The small reconnaissance teams we talk to have the same complaint. Their quadcopters are nearly empty by the time they reach the place they want to look at, and the aircraft that fly far enough need a runway or a catapult. I want an unarmed electric fixed-wing camera drone that takes off and lands vertically from a clearing. It should fly 40 minutes on one battery at about 70 km/h, take-off and landing included. The teams already charge six-cell lithium-ion packs, so stay with 21.6 V. The picture must stay level when the aircraft banks, and the camera should see from 20 degrees above the horizon to straight down.

Two people carry it in an ordinary car, so nothing longer than 1.2 m when packed. Keep the span to 2.3 m and the mass to 9.5 kg ready to fly. They should have it in the air 15 minutes after opening the boot. On the ground, one simple hand movement has to stop all the motors. It should take a 3 g pull-out and a 3 g landing, and work from -10 to 40 °C.

We're a start-up and nobody is flying anything of ours yet. I want the first ten with users this season, and then 60 a year. Those users will ask for changes, so don't lock us in. Aim for €7,000 of parts and materials per aircraft, and spend no more than €10,000 on tooling before the first one flies.

## Design

**Forty minutes needs a wing**

A quadcopter at the full 9.5 kg on 18 inch propellers needs about 710 W of ideal hover power, or 1.6 kW at 45% efficiency. Forty minutes then takes about 6 kg of cells, which leaves 3.5 kg for everything else.

I size a winged aircraft for 8 kg, or 78 N. With a lift-to-drag ratio of 8 it needs 10 N of thrust at 19.4 m/s. That is about 360 W from the battery, avionics included. A 432 Wh pack used to 85%, less two minutes of hover at 1.2 kW, gives about 55 minutes. The ratio is an assumption until it flies.

The wing has about 0.78 m² within a 2.06 m span. At a lift coefficient of 1.0 it stalls near 13 m/s, well below cruise.

**Separate rotors for lift and thrust**

Tilting the lift rotors forward would save the pusher. But their 6.1 inch pitch advances 0.155 m a turn, so at 19.4 m/s they would need 7,500 rpm before they pulled at all, and at 21.6 V the motors reach 8,200 at most, without load. A coarser pitch would cost hover power. So four fixed rotors lift, and a 12.3 x 10 inch propeller pushes.

**No tail, because of the car**

The rotors stand 1,020 mm apart fore and aft, which at the booms puts their discs 108 mm ahead of the leading edge and 51 mm behind the trailing edge. A tail behind the rear discs would make the booms at least 1,277 mm long, over the packing limit. I leave it out. A reflexed wing section and two elevons do its work, and a fin steadies the heading.

The price is a narrow range of balance. The neutral point lies at y = -70, and the battery in the nose brings the balance to about y = -100. It can slide 4 mm forward and 25 mm aft for trim. The front rotors then carry (510 + 100) / 1,020 = 60% of the weight.

**From rotor to wing to fuselage**

Each boom is a 25 x 23 carbon tube under the wing. A 40 N rotor load gives 16.6 N·m at the slot for the boom's plug, the weakest section: 16,600 x 13.2 / 3,630 = 60 MPa. The slot's rounded ends may treble that to 180, against some 400 for such a tube.

Two M5 screws hold each boom through aluminium saddles. The front saddle locates it. The rear hole is 2 mm longer, because nylon grows 0.63 mm against carbon over the 192 mm between screws in 30 K.

A 20 x 17 carbon joiner crosses the fuselage and ends at x = 398, just beyond the booms' axes. At 3 g each wing lifts about 107 N, 390 mm outside the root: 42 N·m, or 115 MPa in the joiner. A 10 mm rear pin stops the wing turning on it.

**Shells without moulds**

Laminate skins and shells would bring the aircraft near 7 kg. They also need a mould for each shell and hours of lay-up on every aircraft, and injection tools of this size would use up the tooling money. I accept the extra mass.

The wing skins are 0.8 mm ABS, vacuum-formed over four simple forms and trimmed on a router. Foam ribs and webs hold them apart. ABS grows and carbon doesn't, so each spar is bonded in the boom rib alone and slides in the others.

The fuselage, fin, tips, elevons and the root, boom and servo ribs are sintered PA12. It needs no tool, and a changed part is a changed file. Frames, plug boxes and a 1.2 mm skin come out as one piece. The process asks for openings to empty the powder, 0.15 mm of play a side in bonded seats, and brass inserts for M3 and M4 screws.

Motor housings, saddles and the camera shell are milled 6061-T6, because they clamp, carry threads or shed heat. Flat covers are laser-cut sheet.

**Standing clear of the pusher**

Three legs carry the aircraft, one under the battery and one on each boom. The pusher's disc clears the floor by 45 mm at any angle, and the aircraft can tip back about 10 degrees before a blade touches. A 3 g landing at 8 kg puts about 116 N on the nose leg and 60 N on each main leg.

**What each drive must give**

- **Lift rotors:** a front rotor needs 24 N in hover, about 300 W at the shaft. At some 5,400 rpm that is 0.53 N·m, against 0.6 rated and 0.8 peak.
- **Pusher:** 272 W at some 6,500 rpm is 0.40 N·m, against 0.45 rated. At the 8.3 kg estimated below it is 0.41, and a front rotor's is 0.55. Both margins are then under a tenth and rest on assumed efficiencies, so the motors' heating is to be measured at 40 °C.
- **Elevons:** full dynamic pressure at 30 m/s on 484 x 44 mm, acting at half chord, gives 0.26 N·m. The servo is rated at 0.6, and its arm and the horn are both 18 mm long.
- **Camera:** two direct motors level and tilt it. The tilt motor's rated 0.03 N·m holds 150 g at 20 mm off its axis, and the roll motor's 0.05 N·m holds 250 g at the same distance. A third axis isn't needed, as the aircraft can turn.

Motors, controllers, propellers, servos, tubes and avionics are bought; the power board is made to our own layout.

**Current and leads**

Four lift motors at 33 A and the pusher at 45 A make 177 A if all peak together; the power plugs and board terminals bear that for short peaks. The autopilot holds the sum under 150 A, the rating of the pack's slow fuse. Each wing and boom has a plug with two 70 A contacts for its 66 A. The wing's halves float on silicone bobbins, so the joiner and saddles carry the loads and the contacts don't.

Leads run inside the wing and booms. There is slack in the wing to draw out both plugs, and in the booms to lower each controller on its lid.

A loop plug on top of the fuselage interrupts the supply to all five motors and leaves the avionics on.

**Building, packing and repair**

The harness is drawn into the closed wing, and the servo and its plug come out through an opening under a small cover. The power board and autopilot hang above a belly cover with four screws. The tail comes off on four more.

In the field the joiner and the rear pin go in first, then the wings slide on until their latches drop. The booms follow with four screws and the propellers with eight, then the battery, the hatch and the arming plug. A key lets each boom seat on its own wing only.

**Against the brief**

The model that follows doesn't have the extra webs asked for below yet. They, the motor feeds' fuses, the stop switch's test and the pack's short-circuit test hold up its release.

- **Endurance, 40 minutes at 70 km/h:** to be tested; about 55 by the sum above, or 52 at the 8.3 kg estimated below. Cells at -10 °C give about a fifth less, which leaves about 40 and no margin, so the pack must start warm.
- **Supply, 21.6 V:** met.
- **Camera:** met in hover and cruise, 30 degrees up to 100 down, with stops 5 degrees beyond. In cruise the nose rides about 5 degrees up, so with a limit of 90 the camera's axis would end that far ahead of straight down. At 100 it goes 100 - 5 - 90 = 5 degrees past it, which is kept for slower flight, as the nose rides higher still there. With the nose more than 10 degrees up the axis ends short of straight down. Levelling is to be tested.
- **Packed length, 1.2 m:** met. The longest piece is a boom with its housings, 1,078 mm.
- **Span, 2.3 m:** met, 2.06 m.
- **Mass, 9.5 kg:** estimated at 8.3 kg with wiring, to be weighed. That is 4% over the mass I sized for.
- **Ready in 15 minutes:** to be timed. The twelve screws are the slow part.
- **One movement stops the motors:** to be tested. Pulling the arming plug by its lanyard does it, but the force that takes isn't known yet. The hand comes in over the wing between the front and rear discs, which are 564 mm apart. Nobody should reach in there while they turn, so the ground controller needs a switch, recessed against a chance touch in flight, that stops all five motors through the autopilot. On the ground the autopilot must also stop them by itself when the radio link drops. Neither is in the model yet. Both, and the pull on the plug, are to be tested.
- **3 g pull-out:** missed in the outer wing. Beyond the main spar, 60 N at 270 mm is 16 N·m. Over a mean depth of 27 mm and 300 x 0.8 mm of skin that is about 2.5 MPa. Skin panels 49 mm wide buckle near 2.2 MPa, and the 65 mm panel further aft near 1.2. Until more webs go in, the autopilot limits pull-outs to 1.3 g, or about 1.1 MPa, and the aircraft flies in calm air only. The panel at the nose measures nearly 100 mm and would buckle near 1.2 x (65 / 100)² = 0.5 MPa if it were flat. Whether its curve carries it to 1.1 is to be tested with weights on the wing before the first flight. The skins must be as hot as sun at 40 °C makes them, since warm ABS buckles sooner and 1.1 is already close to 1.2. If a panel buckles, the webs go in before anything flies. The new webs must leave no panel wider than 30 mm from the nose back to the elevon, except at the servo, where about a third of the moment is left; a 30 mm panel buckles near 1.2 x (65 / 30)² = 5.6 MPa. How they follow the swept nose, cross the ribs and leave a way for the leads and the rear spar has still to be worked out.
- **3 g landing:** to be tested by dropping.
- **-10 to 40 °C:** to be tested; the slots and sliding spars allow for the growth.
- **Ten this season, then 60 a year:** not shown; it hangs on suppliers' lead times and the hours each aircraft takes, which I have yet to add up.
- **Cost:** neither the €7,000 of parts nor the €10,000 of tooling is costed yet; both need quotes. Sintered shells, formed skins, flat sheet parts and stock tubes keep the tooling down.

The fuselage is ventilated, not sealed, so this isn't a rain aircraft. The motor feeds have no fuses of their own, so a short there is left to the pack's 150 A fuse and protection board. The fuse carries 150 A without opening, while the thinnest feeds, the 14 AWG leads in the booms, overheat within seconds. So the protection board must cut off a dead short before they do, which is to be tested on the bench. A weaker fault may trip neither. That stays open: each motor feed needs a fuse that opens before its thinnest lead overheats, and the model has no place for one yet.

design.py (build123d, millimetres) builds the pieces and their assembly, and ends with product, the parts list, where each made piece names the folder of its shop programs. Its other words: bodies: what moves as one, the first standing still; joins: how the copies of a body hold; joints: a tree, each at 0 in the pose drawn; stops: copies that meet at the end of a range; loops: pins that close a linkage; springs: their two ends; cables: drawn only; order: each copy with the way it comes from, and how far; show: about six seconds of the product at work; yearly: how many are made in a year; spec: the ratings, loads, sizes and flows of such a product; drives: what moves each axis; balances: it walks, flies, swims or balances. Part 1 of 4:

FILE: design.py
"""Tailless electric VTOL camera drone: a flying wing with a pusher, lifted by four rotors on two booms."""
import math
from functools import cache

from build123d import *


STANCE = 90  # the airframe's z = 0 lies this high above the floor, so that the pusher's disc clears it by 45

# ---- Wing. Wing pieces have z = 0 in the chord plane; y runs aft.
WING_Z = 96
ROOT_LEAD, ROOT_TRAIL = -252, 214  # the edges, carried on to the centre line
LEAD_SWEEP, TRAIL_SWEEP = 11.3, 2.5
THICK, CAMBER, EDGE = 0.09, 0.015, 1.0  # reflexed section, and its added trailing edge
ROOT_X, ROOT_SLANT = 79, 6.6  # the root seam at y = 0
TIP_X, TIP_WALL = 948, 0.85
SEAM = 0.7
ROOT_GAP = 1.2  # the root seam: a wing is pushed this far past its place, so that its latch drops in
SKIN = 0.8
NOSE_TAPE = (9, 0.5)  # how far back the glass tape laps both skins inside the leading edge, and its thickness
BOND = 0.55  # adhesive between a skin's free side and a hard rib
PARTING = 0.08  # half the bond line between the two skins
ROOT_FLANGE, RIB_WALL, SPIGOT = 1.6, 1.2, 9
SPAR_Y, SPAR_Z, SPAR_D, SPAR_END, JOINER_END = -85, 6, 22, 464, 398
REAR_Y, REAR_Z, REAR_D, REAR_END, REAR_PIN_END = 20, 4, 12, 955, 250
TUBE_WALL = 1
SPAR_FLOAT, SPAR_STOP = 0.5, 12  # a spar is bonded in the boom rib only, and its root slides 0.8 as the skins grow and shrink: this gap and a soft foam stop take that up, and ROOT_GAP
SPAR_INSET = 3  # the sleeves end this far inside the root seam
FOAM, FOAM_RIBS, WEB_LENGTH, WEB_WIDTH = 10, (235, 575, 825), 228, 8
WEBS, WEB_T = (-50, 4, 54, 124), 5  # y of the foam webs that keep the skins from buckling
RIB_NOSE, HINGE_RIB_X, HINGE_RIB, SERVO_RIB_W = NOSE_TAPE[0] + 2, 455, 3, 10
CONDUIT_Y, CONDUIT_Z, CONDUIT_W = -25, 5, 38  # the leads' way through the ribs
HARNESS_WAY = (41, 15)  # inboard of the boom, the way passes a plug's flange
SERVO_WAY_X, SERVO_WAY_Z = 745, (11, 5)  # where the servo's lead passes the two middle webs
TIP = [  # x, z, roll, leading edge, trailing edge
    (962, 0.5, 3, -56, 256), (977, 2, 9, -43, 255), (991, 5.5, 19, -21, 253), (1004, 11, 31, 8, 251),
    (1016, 19, 44, 46, 249), (1024, 28, 55, 96, 247), (1029, 35, 61, 148, 244), (1031, 39, 64, 190, 230)]

# ---- Elevon and its drive
ELEVON_X, HINGE_X, ELEVON_CHORD, ELEVON_R, ELEVON_GAP, ELEVON_WALL = 460, 700, 44, 5, 2, 0.8
COVE, HINGE_D, KNUCKLE_D, KNUCKLE_W, ELEVON_THROW = 4, 3, 7, 5, 25
HINGE_ROD, HINGE_ROD_X, GRUB_X = 535, 447, 957  # it slides in the hinge rib, and comes out under the tip once its set screw is slack
BUSH_D, BUSH_X = 4.5, 2.8  # in the knuckle, and in the elevon beside the horn
HORN_X, HORN, HORN_T, PIN_D = 9, 18, 2, 2
SERVO_Y, SERVO_Z, SERVO_TILT = -105, -4.9, 2.3  # the output shaft, from the hinge
SERVO = (35, 30, 10)
SERVO_AT, SERVO_LUGS, LUG_T = (21.5, -7.5), ((21.5, -26), (21.5, 11)), 1.2
SERVO_PLUG, SERVO_PLUG_AT = (9, 20, 4), (31.5, -10)
COVER, COVER_AT, COVER_T, COVER_RIM = (52, 56), (18, -7.5), 1, 1.4
COVER_HOLES = [(COVER_AT[0] + i * 21.5, COVER_AT[1] + j * 23.5) for i in (-1, 1) for j in (-1, 1)]
CLEVIS, CLEVIS_D, ROD_D = 17, 5, 2.5

HULL = [  # y, half width, keel, crown, height of the widest line, fullness above and below
    (-506, 46.5, 35, 128.5, 81.5, 2, 2), (-470, 57.5, 29, 138, 84, 2, 2.1), (-420, 68.5, 26, 145, 87, 2, 2.3),
    (-378, 74.5, 25, 148.5, 89, 2, 2.4), (-300, 79, 24, 152, 92, 2.1, 2.6), (-205, 78.5, 24, 152, 94, 2.3, 2.6),
    (-128, 76, 25, 150, 96, 2.6, 2.6), (0, 68, 31, 145, 98, 2.5, 2.6), (108, 56, 52, 139.5, 102, 2.1, 2.3),
    (200, 39, 76, 136.5, 108, 2, 2), (240, 30, 84, 136, 110.5, 2, 2), (276, 23, 88, 134, 111, 2, 2)]
NOSE_Y, JOINT_Y, CONE_Y, TAIL_Y = -500, -128, 92, 270
WALL, FIT, FRAME_DEPTH, NOSE_LAP, CONE_LAP = 1.2, 0.15, 6.5, 7, 23
FAIRING_X, FAIRING_RAKE = 106, 1.15  # the leading edge runs forward into the body from here
HATCH_FRONT, HATCH_W, LEDGE, GASKET = -378, 105, 5.5, 2  # the gasket is 3 thick when free
TONGUE_Y, TONGUE_Z, HATCH_TILT = -377, 143.3, 5
BOLT_D, BOLT_Z, BOLT_TIP, BOLT_LENGTH, BOLT_THROW = 5, 138, -130.5, 50, 8
HANDLE_Y, HANDLE_D, HANDLE_TOP, KNOB_Z = -147, 3, 170, 151.2
HATCH_SPRING = (5, 0.5, 16)  # outside, wire, fitted length
PLINTH, PLINTH_Y, PLINTH_TOP = (78, 62), -52, 149.5
GNSS, GNSS_AT, GNSS_BEVEL, GNSS_RING = (35, 36, 8), (0, -50, 138.5), (2, 1), (8, 5.5)  # the pocket's bevel: wide, deep; the ring round the antenna's feed
ANTENNA_Y, ANTENNA_Z, ANTENNA = 18, 145, (10.5, 50)
CONE_SCREW_Y, CONE_SCREW_ANGLES = 106, (50, 130, 230, 310)
FIN_ROOT, FIN_TIP, FIN_WALL = (126, 88, 266, 19), (344, 238, 277, 2.6), 1  # z, leading and trailing edge, thickness
FIN_BLEND = (28, 9)  # the root's blend into the tail cone: added thickness at FIN_ROOT, and the height in which it falls to a third
FIN_RODS, FIN_ROD_D, FIN_ROD_Z, FIN_ROD = (178, 208), 5, 114, 95
COMPASS, COMPASS_AT = (5, 18, 20), (0, 193, 218)  # in the fin, away from the motors' currents
FLOOR_Z, FLOOR_T, LONGERON_X, FLOOR_FRAMES = 52, 2, 47, (-385, -305, -225, -192)
FLOOR_FRONT, FLOOR_REAR, FLOOR_W, TAPE = -440, -190, 100, (6, 240, 0.6)
FLOOR_TONGUE, GRIP, GRIP_AT = (66, 44), (15, 190, 1), (30, -300)
# The battery sets the balance 8% of the mean chord ahead of the neutral point (y = -70); it slides 4 forward and 25 aft
BATTERY, BATTERY_Y, STRAPS, STRAP = (84, 170, 74), -310, (-345, -265), (20, 1)
PULL_LOOP = (50, 14)  # the webbing handle on the pack
POWER_PLUG, POWER_NOSE, POWER_GRIP, POLE = (28, 14, 28), 14, 16, 6.5  # QS8
POWER_FLANGE, POWER_HOLES = (44, 16, 2), ((-18, 0), (18, 0))
BATTERY_PLUG_AT, BRIDGE = (20, -165, 88), (24, 1.6, 16)  # on a bridge under the hatch: wide, thick, deep
ARMING_AT, ARMING_WELL = (0, -8, 124), (68, 18)  # on top, behind the raised panel: 400 from the lift rotors' discs and 300 from the pusher's
DRAIN_X, DRAIN_AT, DRAIN_D = 29, (58, 5, 58), 4  # a hose leads the well's rain out through the lower flank
GIMBAL_DRIVER, GIMBAL_DRIVER_Y = (40, 32, 9), -468
RADIO, RADIO_Y, RADIO_HOLES = (62, 48, 13), -425, (52, 38)
RANGER, RANGER_Y, RANGER_Z = (35, 21, 13), -352, 26.5
BELLY_W, BELLY_FRONT, BELLY_REAR, BELLY_LEDGE, BELLY_SCREW_ANGLES = 100, -117, 49, 8, (255, 285)  # the avionics' service cover
DECK_Z, RAIL_Z, RAIL_W = 74, 79, 8  # board and autopilot hang face down from two rails
BOARD, BOARD_Y, BOARD_HOLES = (80, 100, 2), -56, (71, 91)
TERMINALS = {"plus": (-27, -35), "minus": (-27, -19), "to arming": (27, -35), "from arming": (27, -19), "right plus": (-20, -2), "right minus": (-33, -2),
             "pusher plus": (-6.5, -2), "pusher minus": (6.5, -2), "left plus": (20, -2), "left minus": (33, -2)}
GUARD_PAD, GUARD_FROM, GUARD_H, LUG = 2, 3.5, 13, 20  # a comb that parts the ring lugs and keeps them from turning
HEADERS = {name: (19 * (k - 1.5), y) for k, (name, y) in enumerate((("autopilot A", 38), ("autopilot B", 38), ("servos", 40), ("payload", 38)))}
TERMINAL_H, TERMINAL_PINS, HEADER_H = 6, (4, 2.54, 1.475), 7  # the press-fit pins: rows, pitch, finished hole
AUTOPILOT, AUTOPILOT_Y, AUTOPILOT_HOLES, AUTOPILOT_FLANGE = (54, 38, 17), 18, (BOARD_HOLES[0], 28), 2
PITOT_AT, STATIC_Y, STATIC_ANGLES = (58, -238, 40), -412, (-15, 195)  # the static ports lie far ahead of the wing's pressure field
STATIC_WAY, KEEL_WAY, KEEL_HOLES = (-280, 42), 41, 20  # y and z of the tubes' hole in the longeron; z and x of the leads' holes in the frames
PLUG_Y, PLUG_Z, PLUG_GAP, PLUG_HOLES = -18, 5, 6.7, 33.3  # D-sub 7W2, shell size DA
PLUG_FLANGE, PLUG_BODY, PLUG_POCKET = (39, 12.5, 0.8), (27.5, 10.7, 4.5), (41, 16)  # IEC 60807
CONTACT, CUP, SIGNAL_CUPS = 6.9, (5.5, 9), (5, 5, 4)  # the solder cups behind the shell
PLUG_FLARE = (1, 1.5)  # the blind-mate shell's mouth: wider on each side, long
# The wing's half of each plug floats: its carrier stands on two silicone bobbins, which centre it and hold the two halves together with about 38 N
CARRIER, CARRIER_EAR, PLUG_FLOAT = (58, 17, 6.5), 2.5, 1.2
BOBBIN, BOBBIN_FREE, BOBBINS = (8, 11.5), 13, ((-25, 0), (25, 0))  # diameter and fitted length
BOBBIN_HEX = (7, 2)  # across flats, high
INSERT_4 = (5.6, 6, 8, 0.8)  # flanged M4 heat-set insert: its hole, length, flange
LATCH_Y, LATCH_Z, LATCH_X, LATCH_SEAT, LATCH_STOP = -55, 6, 77, 88, -11
LATCH_PLATE, LATCH_PIN_D, LATCH_GROOVE_D, LATCH_THROW = (14, 8, 2), 6, 4, 2
# The bobbins hold the plate on its slot's outboard wall and the groove's inner shoulder on the plate. With the wing pushed home, the groove
# spans x = 74.75 to 78.8 and the plate 75.55 to 77.55: it drops in with 0.8 to spare
LATCH_SLOT, LATCH_GROOVE = (75.55, 78.05), (75.95, 80)  # from x, to x
LATCH_SPRING = (4.5, 0.5, 8.5)  # outside, wire, fitted length

# ---- Pusher
PUSHER_Z, MOUNT_Y, MOUNT_D, MOUNT_BORE, MOUNT_LENGTH, MOUNT_FLOOR = 111, 240, 44, 37, 19, 2.5
MOUNT_SCREW_Y, MOUNT_SPACER = 227, (5, 3.2, 4.5)  # the screws bear on metal, not on the warm nylon
MOUNT_SEAT = MOUNT_D / 2 + MOUNT_SPACER[2]
PUSHER_MOTOR, PUSHER_BOSS = (42, 50), 3
OUTLET, OUTLET_Y, OUTLET_ANGLES = (22, 7), 256, (-30, 0, 30)  # the cooling air leaves under the motor's bell
PUSHER_ESC, PUSHER_ESC_AT = (28, 54, 10), (0, 88, 74)  # its bullet sockets face aft in the centre section's mouth
TAIL_DRAW = 100  # the tail comes this far aft on its leads, which opens a gap of 77 at the sockets
SPINNER_D, FOLD_R, FOLD_Z, SHANK, PUSHER_ANGLE = 50, 17, 7, 8, -56.5
PUSHER_BLADE = [  # radius, leading edge, chord, pitch angle, thickness
    (27, 5.5, 11, 20, 0.6), (37, 13, 28, 32, 0.22), (55, 18, 40, 32, 0.12), (80, 19, 40, 26, 0.1),
    (110, 16, 30, 20, 0.09), (135, 12, 21, 16, 0.09), (150, 8, 15, 15, 0.09), (156, 2, 9, 14, 0.1)]

# ---- Booms and lift rotors
BOOM_X, BOOM_Z, BOOM_D, ROTOR_Y = 390, 69, 25, 510
BOOM_BOLTS, SLEEVE_SEATS = (-126, 66), (21, 18)  # y of the two screws, and their heads above the chord plane: one length suits both
SLEEVE_D, SLEEVE_HEAD = 8, (11, 5.5)
BOOM_SLOTTED = (0, 2)  # the front saddle locates a boom; the rear pocket and sleeve are this much longer, as nylon grows 0.63 against carbon in 30 K
SADDLE, SADDLE_BORE, TOWER_W = (28.5, 14), 25.1, 20
KEEL_Z, SADDLE_PAD, BOOM_PLUG_PAD, BOOM_RIB_W, BOOM_RIB_WALL = -14, (25, 19), (25, 66), 20, 2.6
LEAD_LOBE, LEAD_SLOT = (25, 26, -7), 5.5  # inboard of the pad, with two slots in which the feeders rise with their socket: reach, long, top
BOOM_PLUG_Z, BOOM_SLOT = 19.5, (28, 11)  # above the tube's axis
BOOM_KEY = (3, 8, 25)  # outboard on the plug's holder, so that a boom seats on its own wing only: proud, long, top
DOWEL, POD_DOWEL_Y = (3, 28), 41  # they clock pods and saddles on the tube
FOOT, FOOT_X, FOOT_Y = (10, 3), 65, 60  # the main feet, outward from their booms
SOLE_Z = FOOT[1] - STANCE
LEG = [  # height above the tube's axis, outward, trailing edge behind the foot, chord, width
    (SOLE_Z - BOOM_Z, FOOT_X, 6.5, 13, 10.5), (-118, 56, 4, 28, 13), (-80, 42, 1.5, 40, 15.5), (-42, 22, -1, 50, 18), (-4, 2, -4, 58, 20)]
LEG_WALL, CRADLE, LEG_PEGS, PEG_D = 1.6, 1.8, (-52, -12), 4  # the pegs along the tube, from the foot
NOSE_LEG, NOSE_LEG_Y, NOSE_LEG_Z, KEEL_WALL, KEEL_CAP = (40, 16), -265, (20, 46), 2, 3  # under the battery; its spigot's section, and from and to z
DRUM_D, DRUM_WALL, DRUM_BOTTOM, DRUM_TOP, DECK, NECK, NECK_END, NECK_STEP = 58, 1.5, -8, 11, 2.5, 28, 82, 31
NECK_CHAMFER, CHAMFER_FROM, EARS, EAR_SCREW_X, CORNER_R = 7, 41, (52, 12, 12), 20.5, 5.5
SLIT, SLIT_FROM, TUBE_SEAT, TUBE_BORE, WIRE_BORE, WIRE_BORE_END = 1, 60, 37, 25.04, 12, 24
VENT_D, LEAD_HOLE = 10, 7  # four vents in each motor's foot, one of which takes its leads; the gimbal's lead holes
LID_T, LID_CIRCLE, LID_BOSS_R = 1.5, 50, 3.2
MOTOR_CIRCLE, PROP_SCREWS = 25, 12  # 4 x M3 and 2 x M3, the usual faces of such motors
BELL_D, MOTOR_H, LIFT_STACK = 53, 28, (7, 14)  # the winding: from, long
LIFT_ESC, BULLET, BULLETS_X = (33, 28, 4.5), (4.5, 10, 8), (-4, 0.5, 5, 9.5, 14)  # five sockets lie flat on it: across, socket, plug
HUB, PIVOT_R, BLADE_ROOT = (44, 18, 1.5), 14, (16, 4.5)
LIFT_BLADE = [  # radius, leading edge, chord, pitch angle, thickness, height of the leading edge
    (20, 6, 12, 0, 0.33, 0), (28, 7, 15, 5, 0.27, 0.5), (40, 10, 25, 17, 0.15, 2), (54, 12, 39, 19, 0.09, 3), (72, 12, 38, 16, 0.08, 3),
    (120, 10, 31, 11, 0.07, 3), (170, 8, 25, 8, 0.07, 3), (212, 6, 20, 7, 0.07, 3), (223, 3, 16, 6, 0.07, 2.5), (228, -4, 8, 6, 0.1, 1.5)]
ROTORS = [  # name, side, end, blade angle, hand (1: anticlockwise from above)
    ("front right", 1, -1, 45, -1), ("rear right", 1, 1, 13, 1), ("front left", -1, -1, -26.5, 1), ("rear left", -1, 1, 21, -1)]

# ---- Gimbal. Its pieces have the origin in the middle of the collar's seat.
GIMBAL_Z, COLLAR_D, COLLAR_LENGTH, COLLAR_FACE, COLLAR_CIRCLE, NOSE_BORE = 82, 97, 7, 2, 78, 68
DAMPER, DAMPER_CIRCLE, GIMBAL_PLATE_T = (8, 8), 54, 2
ROLL_MOTOR, TILT_MOTOR = (35, 17, 22), (28, 10, 17)  # diameter, length, circle of 4 x M2
YOKE_BACK, YOKE_ARM, TILT_Y = (62, 40, 3.5), (20, 3), -51
CAMERA, CAMERA_WALL, HOOD, LENS_Z, LENS_HOOD = (56, 44, 40), 1.6, (48, 24, 4), -8, (26, 10)
HOOD_FLANGE, HOOD_SCREWS, LENS_HOLE = 1.2, ((-10, 9), (10, 9)), 17
# The module's 3 W pass through paste into the shell's back wall. The black aluminium shell sheds them at 9 K/W in still air: 26 K standing, under 10 in flight
CAMERA_BACK, POCKET_R, POCKET_CORNERS = 2.8, 6.25, (16, 11)  # the upper corners, front and rear, hold the screws
MODULE, LENS, WINDOW = (28, 24, 15), (14, 38.5), (20, 1.5)
TILT_BEARING = (4, 9, 4)  # 684
ROLL, TILT, OVERRUN = (-150, 150), (-30, 100), 5  # hard stops, this far beyond each range, keep the leads from winding up
ROLL_PEG, ROLL_TOOTH_R, COLLAR_BORE, TILT_LUG = (17.7, 21.7, 20), 19.5, 46.4, (17, 4, 5)  # peg: radii, angle; lug: radius, across, high

PLAY = 0.15  # on each side, in the bonded seats of sintered pieces; a jig holds the parts while they cure
CLEAR = {2: 2.4, 2.5: 2.9, 3: 3.4, 4: 4.5, 5: 5.5}
PILOT = 1.7  # for 2.2 thread-forming screws
BASE = (Align.CENTER, Align.CENTER, Align.MIN)
HANG = (Align.CENTER, Align.CENTER, Align.MAX)
CUT = Mode.SUBTRACT


# ---------------------------------------------------------------- shared geometry
def tan(degrees):
    return math.tan(math.radians(degrees))


def block(x0, x1, y0, y1, z0, z1):
    return Solid.make_box(x1 - x0, y1 - y0, z1 - z0, Plane((x0, y0, z0)))


def stretch(y0, y1):
    """All that lies between two stations of the fuselage."""
    return block(-200, 200, y0, y1, -10, 200)


def facing(origin, direction):
    return Location(Plane(origin, z_dir=direction))


def circle_of(diameter, count=4, start=45):
    turns = [math.radians(start + 360 * k / count) for k in range(count)]
    return [(diameter / 2 * math.cos(a), diameter / 2 * math.sin(a)) for a in turns]


def corners(width, length):
    return [(i * width / 2, j * length / 2) for i in (-1, 1) for j in (-1, 1)]


def other_hand(part, about=Plane.YZ):
    with BuildPart() as p:
        add(part)
        mirror(about=about, mode=Mode.REPLACE)
    return p.part


DIAGONAL, ROOT_RIB_LIE = Rot(0, -48, 0), 36  # long pieces lie corner to corner in the sintering chamber


def laid(part, turn):
    with BuildPart() as p:
        add(part.moved(turn))
    return p.part


def lead_y(x):
    return ROOT_LEAD + x * tan(LEAD_SWEEP)


def trail_y(x):
    return ROOT_TRAIL + x * tan(TRAIL_SWEEP)


def hinge_y(x):
    return trail_y(x) - ELEVON_CHORD


def root_x(y):
    return ROOT_X - y * tan(ROOT_SLANT)


def along_hinge(x):
    return (x - HINGE_X) / math.cos(math.radians(TRAIL_SWEEP))


ROOT = Plane((ROOT_X, 0, 0), x_dir=(-tan(ROOT_SLANT), 1, 0), z_dir=(1, tan(ROOT_SLANT), 0))
HINGE = Location((HINGE_X, hinge_y(HINGE_X), 0), (0, 0, TRAIL_SWEEP))
GRUB = HINGE * Location((along_hinge(GRUB_X), 0, -6), (180, 0, 0))
SERVO_BAY = HINGE * Location((HORN_X, SERVO_Y, SERVO_Z), (SERVO_TILT, 0, 0))
PLUG_X = root_x(PLUG_Y)
PLUG_SEAT = PLUG_GAP / 2 + PLUG_FLANGE[2]
TOWER_TOP = WING_Z - BOOM_Z


def foil_point(t, chord, thick, camber, edge, inset=0.0):
    """A point of a section: t runs from 1 (trailing edge, above) through 0 (nose) to -1 (below)."""
    def plain(t):
        s = t * t
        half = 5 * thick * chord * (0.2969 * abs(t) - 0.126 * s - 0.3516 * s**2 + 0.2843 * s**3 - 0.1015 * s**4) + edge * s / 2
        return Vector(s * chord, camber * chord * 9.5 * s * (1 - s) ** 3 + math.copysign(half, t))

    way = (plain(t + 1e-4) - plain(t - 1e-4)).normalized()
    return plain(t) + Vector(way.Y, -way.X) * inset


def foil(chord, thick, camber=0.0, edge=0.0, inset=0.0, nose=0.0, steps=12):
    """A closed section with its nose at the origin. inset gives the room inside; nose draws the front forward."""
    end, shape = 1.0, (chord, thick, camber, edge, inset)
    while inset and foil_point(end, *shape).Y - foil_point(-end, *shape).Y < 0.6:
        end -= 0.0005
    points = [foil_point(end * k / steps, *shape) for k in range(-steps, steps + 1)]
    points = [p - Vector(nose * max(1 - p.X / chord / 0.35, 0) ** 3, 0) for p in points]
    curve = Edge.make_spline(points, parameters=list(range(len(points))))
    return Wire([curve, Edge.make_line(points[-1], points[0])])


def wing_section(x, inset=0.0, nose=0.0):
    return Plane.YZ.offset(x) * (Pos(lead_y(x), 0) * foil(trail_y(x) - lead_y(x), THICK, CAMBER, EDGE, inset, nose, 16))


@cache
def wing_body(inset=0.0):
    return Solid.make_loft([wing_section(x, inset) for x in (40, TIP_X + 12)], ruled=True)


def rib_outline(x, inset, front, rear):
    """The wing's section between two values of y, in arcs."""
    chord = trail_y(x) - lead_y(x)
    first, last = (math.sqrt((y - lead_y(x)) / chord) for y in (front, rear))
    edges, ends = [], []
    for side in (1, -1):
        run = [foil_point(side * (first + (last - first) * k / 10), chord, THICK, CAMBER, EDGE, inset) + Vector(lead_y(x), 0) for k in range(11)]
        edges += [Edge.make_three_point_arc(*run[k:k + 3]) for k in range(0, 10, 2)]
        ends.append((run[0], run[-1]))
    return Face(Wire(edges + [Edge.make_line(a, b) for a, b in zip(*ends)]))


def wing_depth(x, y):
    """The heights of the lower and the upper skin's inner face."""
    chord = trail_y(x) - lead_y(x)
    return [foil_point(side * math.sqrt((y - lead_y(x)) / chord), chord, THICK, CAMBER, EDGE, SKIN).Y for side in (-1, 1)]


def between(rows, at):
    """A row's sizes where its first column reads at, on curves that never overshoot the rows."""
    rates = [[(v - u) / (b[0] - a[0]) for u, v in zip(a, b)] for a, b in zip(rows, rows[1:])]
    slopes = [rates[0], *([2 * p * q / (p + q) if p * q > 0 else 0 for p, q in zip(a, b)] for a, b in zip(rates, rates[1:])), rates[-1]]
    k = sum(at > row[0] for row in rows[1:-1])
    h = rows[k + 1][0] - rows[k][0]
    t = (at - rows[k][0]) / h
    return [(1 + 2 * t) * (1 - t) ** 2 * a + t * (1 - t) ** 2 * h * p + t * t * (3 - 2 * t) * b + t * t * (t - 1) * h * q
            for a, b, p, q in zip(rows[k], rows[k + 1], slopes[k], slopes[k + 1])][1:]


def hull_point(y, angle):
    half, keel, crown, widest, above, below = between(HULL, y)
    c, s = math.cos(math.radians(angle)), math.sin(math.radians(angle))
    high, full = (crown - widest, above) if s > 0 else (widest - keel, below)
    reach = (abs(c) ** full + abs(s) ** full) ** (-1 / full)
    return Vector(half * c * reach, y, widest + high * s * reach)


def hull_normal(y, angle):
    return (hull_point(y + 1, angle) - hull_point(y - 1, angle)).cross(hull_point(y, angle + 1) - hull_point(y, angle - 1)).normalized()


@cache
def hull(inset=0.0):
    sections, count = [], 18
    for k in range(count):
        y, points = HULL[0][0] + (HULL[-1][0] - HULL[0][0]) * k / (count - 1), []
        for angle in range(-90, 270, 15):
            n = hull_normal(y, angle)
            points.append(hull_point(y, angle) - Vector(n.X, 0, n.Z) * (inset / (1 - n.Y**2)))
        sections.append(Wire([Edge.make_spline(points, periodic=True, parameters=list(range(len(points) + 1)))]))
    return Solid.make_loft(sections)


@cache
def fairing(inset=0.0):
    """The right wing root, from inside the body to the seam."""
    whole = Solid.make_loft([wing_section(x, inset, (FAIRING_X - x) * FAIRING_RAKE) for x in (24, FAIRING_X + 2)], ruled=True)
    return whole.split(ROOT.offset(-ROOT_GAP - inset), Keep.BOTTOM).moved(Pos(0, 0, WING_Z))


@cache
def fuselage_shell():
    outer, room = (hull(inset).fuse(fairing(inset), fairing(inset).mirror(Plane.YZ)) for inset in (0.0, WALL))
    return outer - room


def band(outer, inner, region):
    """The layer between two depths under the fuselage's skin, within a region."""
    return (hull(outer) & region) - hull(inner)


def frame(y0, y1):
    return band(WALL / 2, FRAME_DEPTH, stretch(y0, y1))


def lap(y, length):
    return band(WALL + FIT, 2 * WALL + FIT, stretch(y - 1, y + length))


def on_hull(stations, angles):
    return [facing(hull_point(y, a), hull_normal(y, a)) for y in stations for a in angles]


def cone_screws():
    return on_hull([CONE_SCREW_Y], CONE_SCREW_ANGLES)


def belly_screws():
    return on_hull((BELLY_FRONT + 4.5, BELLY_REAR - 4.5), BELLY_SCREW_ANGLES)


def static_ports():
    return [place * Pos(0, 0, -1) for place in on_hull([STATIC_Y], STATIC_ANGLES)]


def mount_screws(radius=MOUNT_SEAT):
    return [facing((x, MOUNT_SCREW_Y, PUSHER_Z + z), (x, 0, z)) for x, z in circle_of(2 * radius)]


def plug_window(depth):
    """What is cut for a D-sub's rear shell, which it locates, with a lead-in. It hangs from z = 0."""
    with BuildPart() as p:
        with BuildSketch():
            Rectangle(PLUG_BODY[0] + 1.4, PLUG_BODY[1] + 1.4)
        extrude(amount=-0.5, taper=45)
        Box(PLUG_BODY[0] + 0.4, PLUG_BODY[1] + 0.4, depth, align=HANG)
    return p.part


def plug_seat(place, depth):
    """The box that carries the fixed half of a plug, and what is cut from it. The flange lies on z = 0 of place."""
    with BuildPart() as box:
        with Locations(place * Pos(0, 0, -PLUG_BODY[2] - 2)):
            Box(PLUG_POCKET[0] + 2 * RIB_WALL, PLUG_POCKET[1] + 2 * RIB_WALL, PLUG_BODY[2] + 2 + depth, align=BASE)
    with BuildPart() as room:
        with Locations(place):
            Box(*PLUG_POCKET, depth + 5, align=BASE)
            add(plug_window(PLUG_BODY[2] + 2.5))
            with GridLocations(PLUG_HOLES, 0, 2, 1):
                Cylinder(PILOT / 2, PLUG_BODY[2] + 2.5, align=HANG)
    return box.part, room.part


CARRIER_POCKET, BOBBIN_FLOOR = [size + 2 * PLUG_FLOAT for size in CARRIER[:2]], -CARRIER_EAR - BOBBIN[1]


def carrier_room(place):
    """What is cut for a floating half: the carrier's pocket, and the holes of its bobbins' inserts. The flange lies on z = 0 of place."""
    with BuildPart() as p:
        with Locations(place * Pos(0, 0, BOBBIN_FLOOR)):
            Box(*CARRIER_POCKET, 40, align=BASE)
            with Locations(*BOBBINS):
                Cylinder(2, 12, align=HANG)
    return p.part


def make_plug_carrier():
    """It is open toward -y, and slips over the leads of a finished harness."""
    with BuildPart() as p:
        with BuildSketch():
            RectangleRounded(*CARRIER[:2], 2)
            with Locations(*BOBBINS):
                Circle(CLEAR[3] / 2, mode=CUT)
        extrude(amount=-CARRIER_EAR)
        Box(PLUG_FLANGE[0] + 1, *CARRIER[1:], align=HANG)
        # Forks that hold the bobbins' hexagons while the screws are drawn tight
        with Locations((0, 0, -CARRIER_EAR)):
            with GridLocations(0, BOBBIN_HEX[0] + 2 * PLAY + 2.4, 1, 2):
                Box(CARRIER[0] - 2, 2.4, BOBBIN_HEX[1] - 0.3, align=HANG)
        add(plug_window(CARRIER[2]), mode=CUT)
        Box(PLUG_BODY[0] + 0.4, CARRIER[1], CARRIER[2], align=(Align.CENTER, Align.MAX, Align.MAX), mode=CUT)
        with GridLocations(PLUG_HOLES, 0, 2, 1):
            Hole(PILOT / 2)
    return p.part


def across(x, y, z, way):
    """A place whose z runs along the span and whose x runs aft."""
    return Location(Plane((x, y, z), x_dir=(0, 1, 0), z_dir=(way, 0, 0)))


BOOM_SOCKET = Location(Plane((0, CONDUIT_Y, BOOM_Z + BOOM_PLUG_Z + 2 * PLUG_SEAT - WING_Z), x_dir=(0, 1, 0), z_dir=(0, 0, -1)))
ROOT_PLUG = across(PLUG_X + PLUG_SEAT, PLUG_Y, PLUG_Z, -1)
POWER_SEATS = [Pos(BATTERY_PLUG_AT), Pos(ARMING_AT)]
DECK_SCREWS = [(x, BOARD_Y + y) for x, y in corners(*BOARD_HOLES)] + [(x, AUTOPILOT_Y + y) for x, y in corners(*AUTOPILOT_HOLES)]


# ---------------------------------------------------------------- fuselage
def hatch_zone(grow, rear=JOINT_Y):
    return block(-HATCH_W / 2 - grow, HATCH_W / 2 + grow, HATCH_FRONT - grow, rear, 118, 168)


def belly_zone(grow):
    return block(-BELLY_W / 2 - grow, BELLY_W / 2 + grow, BELLY_FRONT - grow, BELLY_REAR + grow, 0, 66)


def make_nose_section():
    ledge, (_, bridge_y, bridge_z) = FLOOR_Z - TAPE[2], BATTERY_PLUG_AT
    bridge_front, bridge_rear = bridge_y - BRIDGE[0] / 2, bridge_y + BRIDGE[0] / 2
    keel_front, keel_rear, keel_half, keel_top = *FLOOR_FRAMES[1:3], NOSE_LEG[1] / 2 + PLAY, NOSE_LEG_Z[1]
    with BuildPart() as p:
        add(fuselage_shell() & stretch(NOSE_Y, JOINT_Y))
        add(frame(JOINT_Y - 3, JOINT_Y))
        add(lap(JOINT_Y, NOSE_LAP))
        add(band(WALL + 0.6, FRAME_DEPTH - 1.5, stretch(JOINT_Y - 2, JOINT_Y + NOSE_LAP)))
        # Coaming, rebate and opening of the hatch, and the keeper of its bolt
        add(band(WALL / 2, WALL + GASKET + 1.4, hatch_zone(3, JOINT_Y - 1)))
        add(hatch_zone(0) - hull(WALL + GASKET), mode=CUT)
        add(hatch_zone(-LEDGE, JOINT_Y - 8), mode=CUT)
        add(block(-6, 6, JOINT_Y - 8, JOINT_Y - 0.5, BOLT_Z + BOLT_D / 2 + 0.05, BOLT_Z + 8.2))
        # Doubler round the keel's openings, nose bulkhead, floor frames and longerons
        add(band(WALL / 2, 2.6, block(-34, 34, -484, FLOOR_FRAMES[0] - 8, 0, FLOOR_Z - 4)))
        with BuildPart(mode=Mode.PRIVATE) as inside:
            add(stretch(NOSE_Y, NOSE_Y + 2.5))
            with Locations(facing((0, NOSE_Y, GIMBAL_Z), (0, 1, 0))):
                with Locations(*circle_of(COLLAR_CIRCLE)):
                    Cylinder(4, 7, align=BASE)
                Cylinder(NOSE_BORE / 2, 20, mode=CUT)
            for y in FLOOR_FRAMES:
                add([block(-LONGERON_X, LONGERON_X, y, y + WALL, 0, ledge), block(-40, 40, y, y + WALL, 0, FLOOR_Z)])
            for side in (1, -1):
                add(block(side * LONGERON_X - WALL / 2, side * LONGERON_X + WALL / 2, FLOOR_FRONT, bridge_rear, 0, ledge))
                add(block(side * LONGERON_X - TAPE[0] / 2, side * LONGERON_X + TAPE[0] / 2, FLOOR_FRONT, FLOOR_REAR, ledge - WALL, ledge))
            with BuildSketch(Plane.XZ.offset(-FLOOR_REAR)):
                with Locations((0, KEEL_WAY)):
                    SlotOverall(56, 14)
            extrude(amount=FLOOR_REAR - FLOOR_FRONT, mode=CUT)
            # Keel box of the nose leg, between two full frames
            for y in (keel_front, keel_rear):
                add(block(-LONGERON_X, LONGERON_X, y, y + KEEL_WALL, 0, ledge - WALL))
            add(block(-keel_half - KEEL_WALL, keel_half + KEEL_WALL, keel_front, keel_rear, 0, keel_top + KEEL_CAP))
            for end in (-1, 1):
                y0, y1 = sorted((NOSE_LEG_Y + end * (NOSE_LEG[0] / 2 + PLAY + KEEL_WALL), keel_front if end < 0 else keel_rear + KEEL_WALL))
                add(block(-keel_half, keel_half, y0 + KEEL_WALL * (end < 0), y1 - KEEL_WALL * (end > 0), 0, keel_top + 1), mode=CUT)
            with Locations(*[facing((x, NOSE_LEG_Y, KEEL_WAY), (0, 1, 0)) for x in (-KEEL_HOLES, KEEL_HOLES)]):
                Cylinder(4.5, keel_rear - keel_front + 10, mode=CUT)
            with Locations(*[facing((0, y, KEEL_WAY - 5), (0, 1, 0)) for y in (keel_front, keel_rear)]):
                Cylinder(4.5, 10, mode=CUT)
            # Bridge of the battery's socket, under which the floor slides in
            add(block(-90, 90, bridge_front, bridge_rear, bridge_z - BRIDGE[1], bridge_z))
            for y in (bridge_front, bridge_rear - WALL):
                add(block(-90, 90, y, y + WALL, 0, bridge_z) - block(-FLOOR_W / 2 - 3, FLOOR_W / 2 + 3, y - 1, y + 3, -1, bridge_z - BRIDGE[2]))
            with Locations(POWER_SEATS[0]):
                with Locations(*POWER_HOLES):
                    Cylinder(3.7, 6, align=HANG)
            with Locations((0, RANGER_Y)):
                Box(RANGER[0] + 2.7, RANGER[1] + 2.7, RANGER_Z + RANGER[2] + WALL, align=BASE)
        add(inside.part & hull(WALL / 2))
        with Locations(facing((0, NOSE_Y, GIMBAL_Z), (0, 1, 0))):
            with Locations(*circle_of(COLLAR_CIRCLE)):
                Cylinder(2, 7, align=BASE, mode=CUT)
        with BuildSketch(Plane.XY.offset(keel_top)):
            with Locations((0, NOSE_LEG_Y)):
                SlotOverall(*(size + 2 * PLAY for size in NOSE_LEG), rotation=90)
        extrude(amount=-keel_top, mode=CUT)
        with Locations((0, NOSE_LEG_Y, keel_top)):
            Cylinder(CLEAR[3] / 2, KEEL_CAP, align=BASE, mode=CUT)
        with Locations(POWER_SEATS[0]):
            Box(POWER_PLUG[0] + 0.6, POWER_PLUG[1] + 0.6, 8, align=HANG, mode=CUT)
            with Locations(*POWER_HOLES):
                Cylinder(2, 8, align=HANG, mode=CUT)
        # Seats of the airspeed probe and the static ports, and the static tube's way through the longeron
        with Locations(across(*PITOT_AT, 1)):
            Cylinder(6, 11, align=HANG)
            Cylinder(4 + PLAY, 30, mode=CUT)
            Cylinder(5.7, 12, align=BASE, mode=CUT)
        with Locations(*static_ports()):
            with Locations((0, 0, 0.4)):
                Cylinder(5.5, 3, align=HANG)
            Cylinder(4 + PLAY, 3, align=BASE, mode=CUT)
            Cylinder(1.5 + PLAY, 8, mode=CUT)
        with Locations(across(LONGERON_X, *STATIC_WAY, 1)):
            Cylinder(4, 3, mode=CUT)
        # Rangefinder's pocket, open below; the cooling inlets; a driver's way to the radio's screws
        with Locations((0, RANGER_Y)):
            Box(RANGER[0] + 0.3, RANGER[1] + 0.3, RANGER_Z + RANGER[2], align=BASE, mode=CUT)
            Cylinder(4, FLOOR_Z - 5, align=BASE, mode=CUT)
        with BuildSketch():
            with Locations((-10, -462), (10, -462)):
                SlotOverall(34, 9, rotation=90)
            with Locations(*[(x, RADIO_Y + y) for x, y in corners(*RADIO_HOLES)]):
                Circle(3.5)
        extrude(amount=FLOOR_Z - 12, mode=CUT)
    return p.part


def root_fittings():
    """What the right root carries inside: spar collars, plug box and latch case."""
    box, room = plug_seat(across(PLUG_X - PLUG_SEAT, PLUG_Y, WING_Z + PLUG_Z, 1), 8)
    latch = across(LATCH_X, LATCH_Y, WING_Z + LATCH_Z, 1)
    with BuildPart() as solid:
        for y, z, d in ((SPAR_Y, SPAR_Z, SPAR_D), (REAR_Y, REAR_Z, REAR_D)):
            with Locations(across(root_x(y) - 18, y, WING_Z + z, 1)):
                Cylinder(d / 2 + 2, 30, align=BASE)
        add(box)
        add(block(LATCH_X - 8, 100, LATCH_Y - 9.5, LATCH_Y + 9.5, WING_Z - 28, WING_Z + 42) & fairing(WALL / 2))
        split(bisect_by=ROOT.offset(-ROOT_GAP), keep=Keep.BOTTOM)
    with BuildPart() as hollow:
        add(room)
        for y, z, d in ((SPAR_Y, SPAR_Z, SPAR_D), (REAR_Y, REAR_Z, REAR_D)):
            with Locations(across(0, y, WING_Z + z, 1)):
                Cylinder(d / 2 + PLAY, 110, align=BASE)
        with Locations(latch):
            Cylinder(LATCH_PIN_D / 2 + 0.15, 30)
            with Locations((0, LATCH_PLATE[1] + 2.5, LATCH_SLOT[0] - LATCH_X)):
                Box(LATCH_PLATE[0] + 0.5, 36, LATCH_SLOT[1] - LATCH_SLOT[0], align=(Align.CENTER, Align.MAX, Align.MIN))
            with Locations(Location((0, LATCH_PLATE[1] + LATCH_SPRING[2], 0), (90, 0, 0))):
                Cylinder(LATCH_SPRING[0] / 2 + 0.3, 42, align=BASE)
            with Locations((0, LATCH_STOP, 4)):
                Cylinder(2.4, 10, align=BASE)
                Cylinder(PILOT / 2, 13, align=HANG)
    return solid.part, hollow.part


def make_centre_section():
    fittings, rooms = root_fittings()
    with BuildPart() as p:
        add(fuselage_shell() & stretch(JOINT_Y, CONE_Y))
        add([frame(y - 1, y + 1) for y in (SPAR_Y, REAR_Y)] + [frame(JOINT_Y + NOSE_LAP + 0.5, JOINT_Y + NOSE_LAP + 2.5), frame(CONE_Y - 3, CONE_Y)])
        add(lap(CONE_Y, CONE_LAP))
        add([fittings, fittings.mirror(Plane.YZ)])
        # Raised panel with the satellite receiver's pocket
        with BuildPart(mode=Mode.PRIVATE) as plinth:
            with BuildSketch(Plane.XY.offset(PLINTH_TOP)):
                with Locations((0, PLINTH_Y)):
                    RectangleRounded(*PLINTH, 5)
            extrude(amount=-15, taper=-24)
            fillet(plinth.edges().group_by(Axis.Z)[-1], 1.5)
        add(plinth.part - hull(WALL / 2))
        with Locations(GNSS_AT):
            with Locations((0, 0, -1.5)):
                Box(GNSS[0] + 3, GNSS[1] + 3, PLINTH_TOP - GNSS_AT[2], align=BASE)
            Box(GNSS[0] + 0.3, GNSS[1] + 0.3, 20, align=BASE, mode=CUT)
            Cylinder(5, 10, mode=CUT)
        with BuildSketch(Plane.XY.offset(PLINTH_TOP)):
            with Locations(GNSS_AT[:2]):
                Rectangle(*(size + 2 * GNSS_BEVEL[0] for size in GNSS[:2]))
        extrude(amount=-GNSS_BEVEL[1], taper=math.degrees(math.atan2(*GNSS_BEVEL)), mode=CUT)
        # The arming plug's well, with room for a finger at each end, and its drain
        with BuildPart(mode=Mode.PRIVATE) as well:
            with BuildSketch(Plane(POWER_SEATS[1]).offset(-BRIDGE[1])):
                RectangleRounded(*(size + 2 * WALL for size in ARMING_WELL), 4 + WALL)
            extrude(amount=30)
        add(well.part & hull(WALL / 2))
        with BuildSketch(POWER_SEATS[1]):
            RectangleRounded(*ARMING_WELL, 4)
        extrude(amount=30, mode=CUT)
        with Locations(POWER_SEATS[1]):
            with Locations(*POWER_HOLES):
                Cylinder(3.7, 6, align=HANG)
                Cylinder(2, 5, align=HANG, mode=CUT)
            Box(POWER_PLUG[0] + 0.6, POWER_PLUG[1] + 0.6, 8, align=HANG, mode=CUT)
            with Locations((DRAIN_X, 0)):
                Cylinder(DRAIN_D / 2 + 1.5, 4, align=HANG)
                Cylinder(DRAIN_D / 2 + PLAY, 4, align=HANG, mode=CUT)
        with BuildPart(mode=Mode.PRIVATE) as spout:
            with Locations(DRAIN_AT):
                Cylinder(DRAIN_D / 2 + 1.5, 20)
        add(spout.part & hull(WALL / 2))
        with Locations(DRAIN_AT):
            Cylinder(DRAIN_D / 2 + PLAY, 24, mode=CUT)
        with Locations((0, ANTENNA_Y, ANTENNA_Z)):
            Cylinder(6, 8, align=HANG)
            Cylinder(3.175 + PLAY, 20, mode=CUT)
        # Ledge, rebate, opening and screw bosses of the belly cover
        add(band(WALL / 2, WALL + 1.4, belly_zone(3)))
        add(belly_zone(0) - hull(WALL), mode=CUT)
        add(belly_zone(-BELLY_LEDGE), mode=CUT)
        with Locations(*[place * Pos(0, 0, -1.6) for place in belly_screws()]):
            Cylinder(4, 5, align=HANG)
            Cylinder(2, 12, mode=CUT)
        # The avionics' rails, which hang on the two carbon sleeves
        with BuildPart(mode=Mode.PRIVATE) as deck:
            for x in (-BOARD_HOLES[0] / 2, BOARD_HOLES[0] / 2):
                first, last = BOARD_Y - BOARD_HOLES[1] / 2, AUTOPILOT_Y + AUTOPILOT_HOLES[1] / 2
                add([block(x - WALL / 2, x + WALL / 2, first, last, RAIL_Z, WING_Z + 2), block(x - RAIL_W / 2 + 0.5, x + RAIL_W / 2 - 0.5, first, last, RAIL_Z, RAIL_Z + WALL)])
                for y, z, d in ((SPAR_Y, SPAR_Z, SPAR_D), (REAR_Y, REAR_Z, REAR_D)):
                    with Locations(across(x, y, WING_Z + z, 1)):
                        Cylinder(d / 2 + 2, 6)
            add([block(-90, 90, y - WALL / 2, y + WALL / 2, RAIL_Z, RAIL_Z + 9) for y in (SPAR_Y, REAR_Y)])
            with Locations(*[(x, y, DECK_Z) for x, y in DECK_SCREWS]):
                Cylinder(RAIL_W / 2 - 0.3, 7.5, align=BASE)
                Cylinder(2, 6, align=BASE, mode=CUT)
        add(deck.part & hull(FRAME_DEPTH / 2))
        # Shelf of the pusher's controller, and bosses for the tail cone's screws
        shelf, half = PUSHER_ESC_AT[2], PUSHER_ESC[0] / 2 + 1
        add(block(-60, 60, CONE_Y - 2, CONE_Y + CONE_LAP - 1, shelf - BRIDGE[1], shelf) & hull(2 * WALL - FIT))
        add(block(-half, half, PUSHER_ESC_AT[1] - PUSHER_ESC[1] / 2 + 8, CONE_Y, shelf - BRIDGE[1], shelf))
        with Locations(*[place * Pos(0, 0, -1.8) for place in cone_screws()]):
            Cylinder(4, 5.5, align=HANG)
            Cylinder(2, 14, mode=CUT)
        add([rooms, rooms.mirror(Plane.YZ)], mode=CUT)
    return p.part


def make_belly_cover():
    with BuildPart() as p:
        add(band(0.0, WALL, belly_zone(-SEAM / 2)))
        with Locations(*[place * Pos(0, 0, -0.25) for place in belly_screws()]):
            Cylinder(3.2, 6, align=BASE, mode=CUT)
            Cylinder(CLEAR[3] / 2, 11, mode=CUT)
    return p.part


def make_tail_cone():
    with BuildPart() as p:
        add(fuselage_shell() & stretch(CONE_Y + 0.1, TAIL_Y))
        # Pads for the motor mount, and sockets and webs for the fin's rods
        with BuildPart(mode=Mode.PRIVATE) as inside:
            with Locations(*mount_screws(MOUNT_D / 2 - 1)):
                Cylinder(5, 12, align=BASE)
            with Locations(facing((0, MOUNT_SCREW_Y, PUSHER_Z), (0, 1, 0))):
                Cylinder(MOUNT_D / 2 + PLAY, 20, mode=CUT)
            with Locations(*[(0, y, FIN_ROD_Z - 2) for y in FIN_RODS]):
                Cylinder(FIN_ROD_D / 2 + 2, 40, align=BASE)
                with Locations((0, 0, 4)):
                    Box(120, WALL, 40, align=BASE)
        add(inside.part & hull(WALL / 2))
        with Locations(*[(0, y, FIN_ROD_Z) for y in FIN_RODS]):
            Cylinder(FIN_ROD_D / 2 + PLAY, 40, align=BASE, mode=CUT)
        with Locations(*mount_screws(), *[place * Pos(0, 0, -0.25) for place in cone_screws()]):
            Cylinder(3.2, 6, align=BASE, mode=CUT)
            Cylinder(CLEAR[3] / 2, 11, mode=CUT)
        with Locations(*mount_screws()):
            Cylinder(MOUNT_SPACER[0] / 2 + PLAY, 11, mode=CUT)
        # Cooling outlets under the motor, and the way of the compass's lead
        with BuildSketch(*[Location((0, OUTLET_Y, PUSHER_Z), (0, 180 + angle, 0)) for angle in OUTLET_ANGLES]):
            SlotOverall(*OUTLET, rotation=90)
        extrude(amount=MOUNT_D, mode=CUT)
        with Locations((0, COMPASS_AT[1], PUSHER_Z)):
            Cylinder(4, 40, align=BASE, mode=CUT)
    return p.part


def fin_body(inset=0.0):
    sections = []
    for share in (-0.02, 0.16, 0.34, 0.52, 0.7) if inset else (0, 0.025, 0.05, 0.08, 0.12, 0.17, 0.24, 0.34, 0.5, 0.75, 1):
        z, lead, trail, thick = (a + (b - a) * share for a, b in zip(FIN_ROOT, FIN_TIP))
        lead, trail, thick = lead + 3 * inset, trail - inset * (trail - lead) / thick, thick - 0.3 - 1.8 * inset
        thick += 0 if inset else FIN_BLEND[0] * 3 ** ((FIN_ROOT[0] - z) / FIN_BLEND[1])
        sections.append(Plane((0, lead, z), x_dir=(0, 1, 0)) * foil(trail - lead, thick / (trail - lead), 0, 0.8))
    return Solid.make_loft(sections)

def make_fin():
    with BuildPart() as p:
        add(fin_body())
        with BuildPart(mode=Mode.PRIVATE) as room:
            add(fin_body(FIN_WALL))
            with Locations(*[(0, y, FIN_ROD_Z) for y in FIN_RODS]):
                Box(30, 1.0, FIN_ROD, align=BASE, mode=CUT)
                Cylinder(FIN_ROD_D / 2 + 1, FIN_ROD, align=BASE, mode=CUT)
            with Locations(COMPASS_AT):
                Box(30, COMPASS[1] + 3, COMPASS[2] + 1.5, align=BASE, mode=CUT)
        add(room.part, mode=CUT)
        with Locations(Vector(COMPASS_AT) + (0, 0, COMPASS[2])):
            Box(COMPASS[0] + 2 * PLAY, COMPASS[1] + 2 * PLAY, COMPASS[2] + 2, align=HANG, mode=CUT)
        with Locations(*[(0, y, FIN_ROD_Z) for y in FIN_RODS]):
            Cylinder(FIN_ROD_D / 2 + PLAY, FIN_ROD + 0.5, align=BASE, mode=CUT)
        add(hull(-0.05), mode=CUT)
    return p.part


def make_hatch():
    with BuildPart() as p:
        add(band(0.0, WALL, hatch_zone(-SEAM, JOINT_Y - SEAM)))
        # Tongue under the front coaming, stiffeners, and the bolt's housing
        with BuildPart(mode=Mode.PRIVATE) as under:
            add(block(-10, 10, HATCH_FRONT + LEDGE + 2, HATCH_FRONT + LEDGE + 8, TONGUE_Z - 2, TONGUE_Z + 15))
            add(block(-5, 5, BOLT_TIP - BOLT_LENGTH - HATCH_SPRING[2] - 2, JOINT_Y - 9.5, BOLT_Z - 4.5, BOLT_Z + 20))
        add(under.part & hull(WALL / 2))
        add(block(-10, 10, TONGUE_Y, HATCH_FRONT + LEDGE + 4, TONGUE_Z - 2, TONGUE_Z))
        for y in (-362, -262, -164):
            add(band(WALL / 2, FRAME_DEPTH, block(-44, 44, y, y + 3, 118, 168)))
        with Locations(facing((0, BOLT_TIP - BOLT_LENGTH - HATCH_SPRING[2], BOLT_Z), (0, 1, 0))):
            Cylinder(BOLT_D / 2 + 0.2, BOLT_LENGTH + HATCH_SPRING[2] + 3, align=BASE, mode=CUT)
        with BuildSketch(Plane.XY.offset(BOLT_Z)):
            with Locations((0, HANDLE_Y - BOLT_THROW / 2)):
                SlotOverall(BOLT_THROW + HANDLE_D + 0.1, HANDLE_D + 0.5, rotation=90)
        extrude(amount=20, mode=CUT)
    return p.part


def make_hatch_gasket():
    with BuildPart() as p:
        add(band(WALL, WALL + GASKET, hatch_zone(-1.2, JOINT_Y - 1.5)))
        add(hatch_zone(0.5 - LEDGE, JOINT_Y - 7.5), mode=CUT)
    return p.part


def bolt_outline():
    r = BOLT_D / 2 - 0.02
    return [(0, 0), (r - 1.2, 0), (r, -1.8), (r, 0.3 - BOLT_LENGTH), (r - 0.3, -BOLT_LENGTH), (0, -BOLT_LENGTH)]


def turned(outline):
    with BuildPart() as p:
        with BuildSketch(Plane.XZ):
            Polygon(*outline, align=None)
        revolve(axis=Axis.Z)
    return p.part


def make_hatch_bolt():
    with BuildPart() as p:
        add(turned(bolt_outline()))
        with Locations(Location((0, 0, HANDLE_Y - BOLT_TIP), (90, 0, 0))):
            Cylinder(HANDLE_BORE / 2, 10, mode=CUT)
    return p.part


HANDLE_BORE, HANDLE_LENGTH = HANDLE_D + 0.05, HANDLE_TOP - BOLT_Z + 2


def handle_outline():
    r = HANDLE_D / 2
    return [(0, 0), (r - 0.3, 0), (r, -0.3), (r, 0.3 - HANDLE_LENGTH), (r - 0.3, -HANDLE_LENGTH), (0, -HANDLE_LENGTH)]


def make_hatch_handle():
    return turned(handle_outline())


def make_hatch_knob():
    with BuildPart() as p:
        Cylinder(3, 3.5, align=BASE)
        fillet(p.edges().sort_by(Axis.Z)[-1], 0.5)
        Hole(HANDLE_D / 2 + PLAY)
    return p.part


def make_spring(outside, wire, length):
    return make_tube(outside, outside - 2 * wire, length)


def make_latch_plate():
    width, top, thick = LATCH_PLATE
    with BuildPart() as p:
        with BuildSketch() as s:
            with Locations((0, top)):
                Rectangle(width, top + 23, align=(Align.CENTER, Align.MAX))
            fillet(s.vertices(), 1)
            with Locations((0, top)):
                Rectangle(2.4, 8)
            with Locations((0, -23)):
                Rectangle(5, 8)
            keyhole = (LATCH_GROOVE_D + LATCH_PIN_D) / 2 + LATCH_THROW + 0.6
            with Locations((0, (LATCH_GROOVE_D - keyhole) / 2)):
                SlotOverall(keyhole, LATCH_PIN_D + 0.6, rotation=90, mode=CUT)
            with Locations((0, LATCH_STOP - LATCH_THROW / 2 + 0.25)):
                SlotOverall(LATCH_THROW + 2.7, 2.6, rotation=90, mode=CUT)
        extrude(amount=thick)
    return p.part


def make_latch_button():
    with BuildPart() as p:
        Cylinder(4.5, 5.5, align=HANG)
        fillet(p.edges().sort_by(Axis.Z)[0], 1.5)
        Box(LATCH_PLATE[2] + 2 * PLAY, 5 + 2 * PLAY, 4, align=HANG, mode=CUT)
    return p.part


LATCH_NOSE, LATCH_THREAD, TOMMY_D, TOMMY_Z = LATCH_X - 7, 6.5, 2, -12.5


def latch_pin_outline():
    """From the conical nose at z = 0 to the M4 stud."""
    r, neck = LATCH_PIN_D / 2, LATCH_GROOVE_D / 2
    first, last, seat = (LATCH_NOSE - x for x in (*LATCH_GROOVE, LATCH_SEAT))
    return [(0, 0), (0.6, 0), (r, -4.5), (r, first), (neck, first), (neck, last), (r, last), (r, seat), (1.55, seat),
            (1.55, seat - 1.6), (2, seat - 1.6), (2, seat - LATCH_THREAD + 0.5), (1.5, seat - LATCH_THREAD), (0, seat - LATCH_THREAD)]


def make_latch_pin():
    with BuildPart() as p:
        add(turned(latch_pin_outline()))
        with Locations(Location((0, 0, TOMMY_Z), (90, 0, 0))):
            Cylinder(TOMMY_D / 2, 10, mode=CUT)
    return p.part


def make_battery_floor():
    with BuildPart() as p:
        with BuildSketch() as s:
            with Locations((0, FLOOR_FRONT)):
                Rectangle(FLOOR_W, FLOOR_REAR - FLOOR_FRONT, align=(Align.CENTER, Align.MIN))
                Rectangle(*FLOOR_TONGUE, align=(Align.CENTER, Align.MAX))
            fillet(s.vertices(), 4)
            with Locations(*[(side * (BATTERY[0] / 2 + STRAP[1] / 2), y) for side in (1, -1) for y in STRAPS]):
                SlotOverall(STRAP[0] + 14, 4, rotation=90, mode=CUT)
            with Locations(*[(0, y) for y in STRAPS]):
                RectangleRounded(34, 30, 8, mode=CUT)
            with Locations(*[(x, RADIO_Y + y) for x, y in corners(*RADIO_HOLES)]):
                Circle(CLEAR[3] / 2, mode=CUT)
        extrude(amount=FLOOR_T)
    return p.part


def make_terminal_guard():
    """It lies on the board's face, under the board's screws. The outlets' lugs point aft, the front pair's forward, the other pair's outward."""
    edge, half = BOARD[0] / 2 + 0.4, WALL / 2
    (main_x, front), (_, rear), (_, outlets) = (TERMINALS[name] for name in ("to arming", "from arming", "left plus"))
    columns = sorted(x for x, y in TERMINALS.values() if y == outlets)
    between_rows, behind, beside = (front + rear) / 2, outlets - 6.5, (rear - front) / 2 - 0.6
    with BuildPart() as p:
        for side in (1, -1):
            def wall(x0, x1, y0, y1, z0=GUARD_FROM, z1=GUARD_H):
                add(block(*sorted((side * x0, side * x1)), y0, y1, z0, z1))

            wall(edge - 1.6, edge, -BOARD_HOLES[1] / 2, BOARD_HOLES[1] / 2, 0, GUARD_FROM + 1)
            wall(0, edge, behind - half, behind + half)
            wall(edge - WALL, edge, behind, outlets + 12)
            wall(main_x - beside - half, edge, between_rows - half, between_rows + half)
            wall(main_x - beside - half, main_x - beside + half, front - 12, between_rows)
            wall(main_x + beside - half, main_x + beside + half, front - 6, between_rows)
        add([block((a + b) / 2 - half, (a + b) / 2 + half, behind, outlets + 14, GUARD_FROM, GUARD_H) for a, b in zip(columns, columns[1:])])
        with Locations(*corners(*BOARD_HOLES)):
            Cylinder(4, GUARD_PAD, align=BASE)
            Cylinder(CLEAR[3] / 2, GUARD_PAD, align=BASE, mode=CUT)
    return p.part


def make_power_board():
    rows, pitch, hole = TERMINAL_PINS
    with BuildPart() as p:
        with BuildSketch():
            RectangleRounded(*BOARD[:2], 3)
            with Locations(*corners(*BOARD_HOLES)):
                Circle(1.6, mode=CUT)
            with Locations(*TERMINALS.values()):
                with GridLocations(pitch, pitch, rows, rows):
                    Circle(hole / 2, mode=CUT)
        extrude(amount=BOARD[2])
    return p.part


MOUNT_VENTS, MOUNT_RELIEF = circle_of(MOTOR_CIRCLE, start=0), 10
PUSHER_VENT, POD_VENT = MOUNT_VENTS[1:3]  # the ones that take the leads


def make_pusher_mount():
    with BuildPart() as p:
        Cylinder(MOUNT_D / 2, MOUNT_LENGTH, align=HANG)
        chamfer(p.edges().filter_by(GeomType.CIRCLE).sort_by(Axis.Z)[0], 0.5)
        with Locations((0, 0, -MOUNT_FLOOR)):
            Cylinder(MOUNT_BORE / 2, MOUNT_LENGTH, align=HANG, mode=CUT)
        Hole(MOUNT_RELIEF / 2)
        with Locations(*circle_of(MOTOR_CIRCLE)):
            Hole(CLEAR[3] / 2, MOUNT_FLOOR)
        with Locations(*MOUNT_VENTS):
            Hole(VENT_D / 2, MOUNT_FLOOR)
        with Locations(*[facing((x, y, MOUNT_SCREW_Y - MOUNT_Y), (x, y, 0)) for x, y in circle_of(MOUNT_D)]):
            Hole(1.5, 6)
    return p.part


# ---------------------------------------------------------------- wing (right hand; the left is its mirror image)
def oblong(width, longer):
    """A circle, drawn out along y."""
    with BuildSketch() as s:
        if longer:
            SlotCenterToCenter(longer, width, rotation=90)
        else:
            Circle(width / 2)
    return s.sketch


def plug_pad(grow=0.0):
    """The outline in which the boom rib comes through the lower skin round its socket."""
    with BuildSketch() as s:
        with Locations((0, CONDUIT_Y)):
            Rectangle(*(size + 2 * grow for size in BOOM_PLUG_PAD))
            Rectangle(LEAD_LOBE[0] + grow, LEAD_LOBE[1] + 2 * grow, align=(Align.MAX, Align.CENTER))
        fillet(s.vertices(), 2)
    return s.sketch


def skin_cutouts(side):
    """What the router takes out of the upper (1) or lower (-1) skin, in plan."""
    with BuildSketch() as s:
        far = TIP_X + 20
        front = lambda x: hinge_y(x) - COVE
        Polygon((ELEVON_X, front(ELEVON_X)), (far, front(far)), (far, trail_y(far) + 20), (ELEVON_X, trail_y(far) + 20), align=None)
        fillet(s.vertices().sort_by(Axis.Y)[0], 1.8)
        for y, longer in zip(BOOM_BOLTS, BOOM_SLOTTED):
            with Locations((BOOM_X, y)):
                if side > 0:
                    add(oblong(SLEEVE_HEAD[0] + 0.7, longer))
                else:
                    RectangleRounded(SADDLE_PAD[0] + 2 * PLAY, SADDLE_PAD[1] + longer + 0.8, 2.1)
        if side < 0:
            with Locations((BOOM_X, 0)):
                add(plug_pad(0.3))
            middle = (SERVO_BAY * Pos(*COVER_AT, -SERVO[2] / 2)).position
            with Locations(Location((middle.X, middle.Y, 0), (0, 0, TRAIL_SWEEP))):
                RectangleRounded(*(size + 2 * (COVER_RIM + PLAY) for size in COVER), 3 + COVER_RIM + PLAY)
    return s.sketch


@cache
def make_skin(side):
    with BuildPart() as p:
        add(wing_body())
        add(wing_body(SKIN), mode=CUT)
        split(bisect_by=Plane.XY.offset(side * PARTING), keep=Keep.TOP if side > 0 else Keep.BOTTOM)
        split(bisect_by=ROOT.offset(ROOT_FLANGE))
        split(bisect_by=Plane.YZ.offset(TIP_X), keep=Keep.BOTTOM)
        extrude(skin_cutouts(side), amount=40, both=True, mode=CUT)
    return p.part
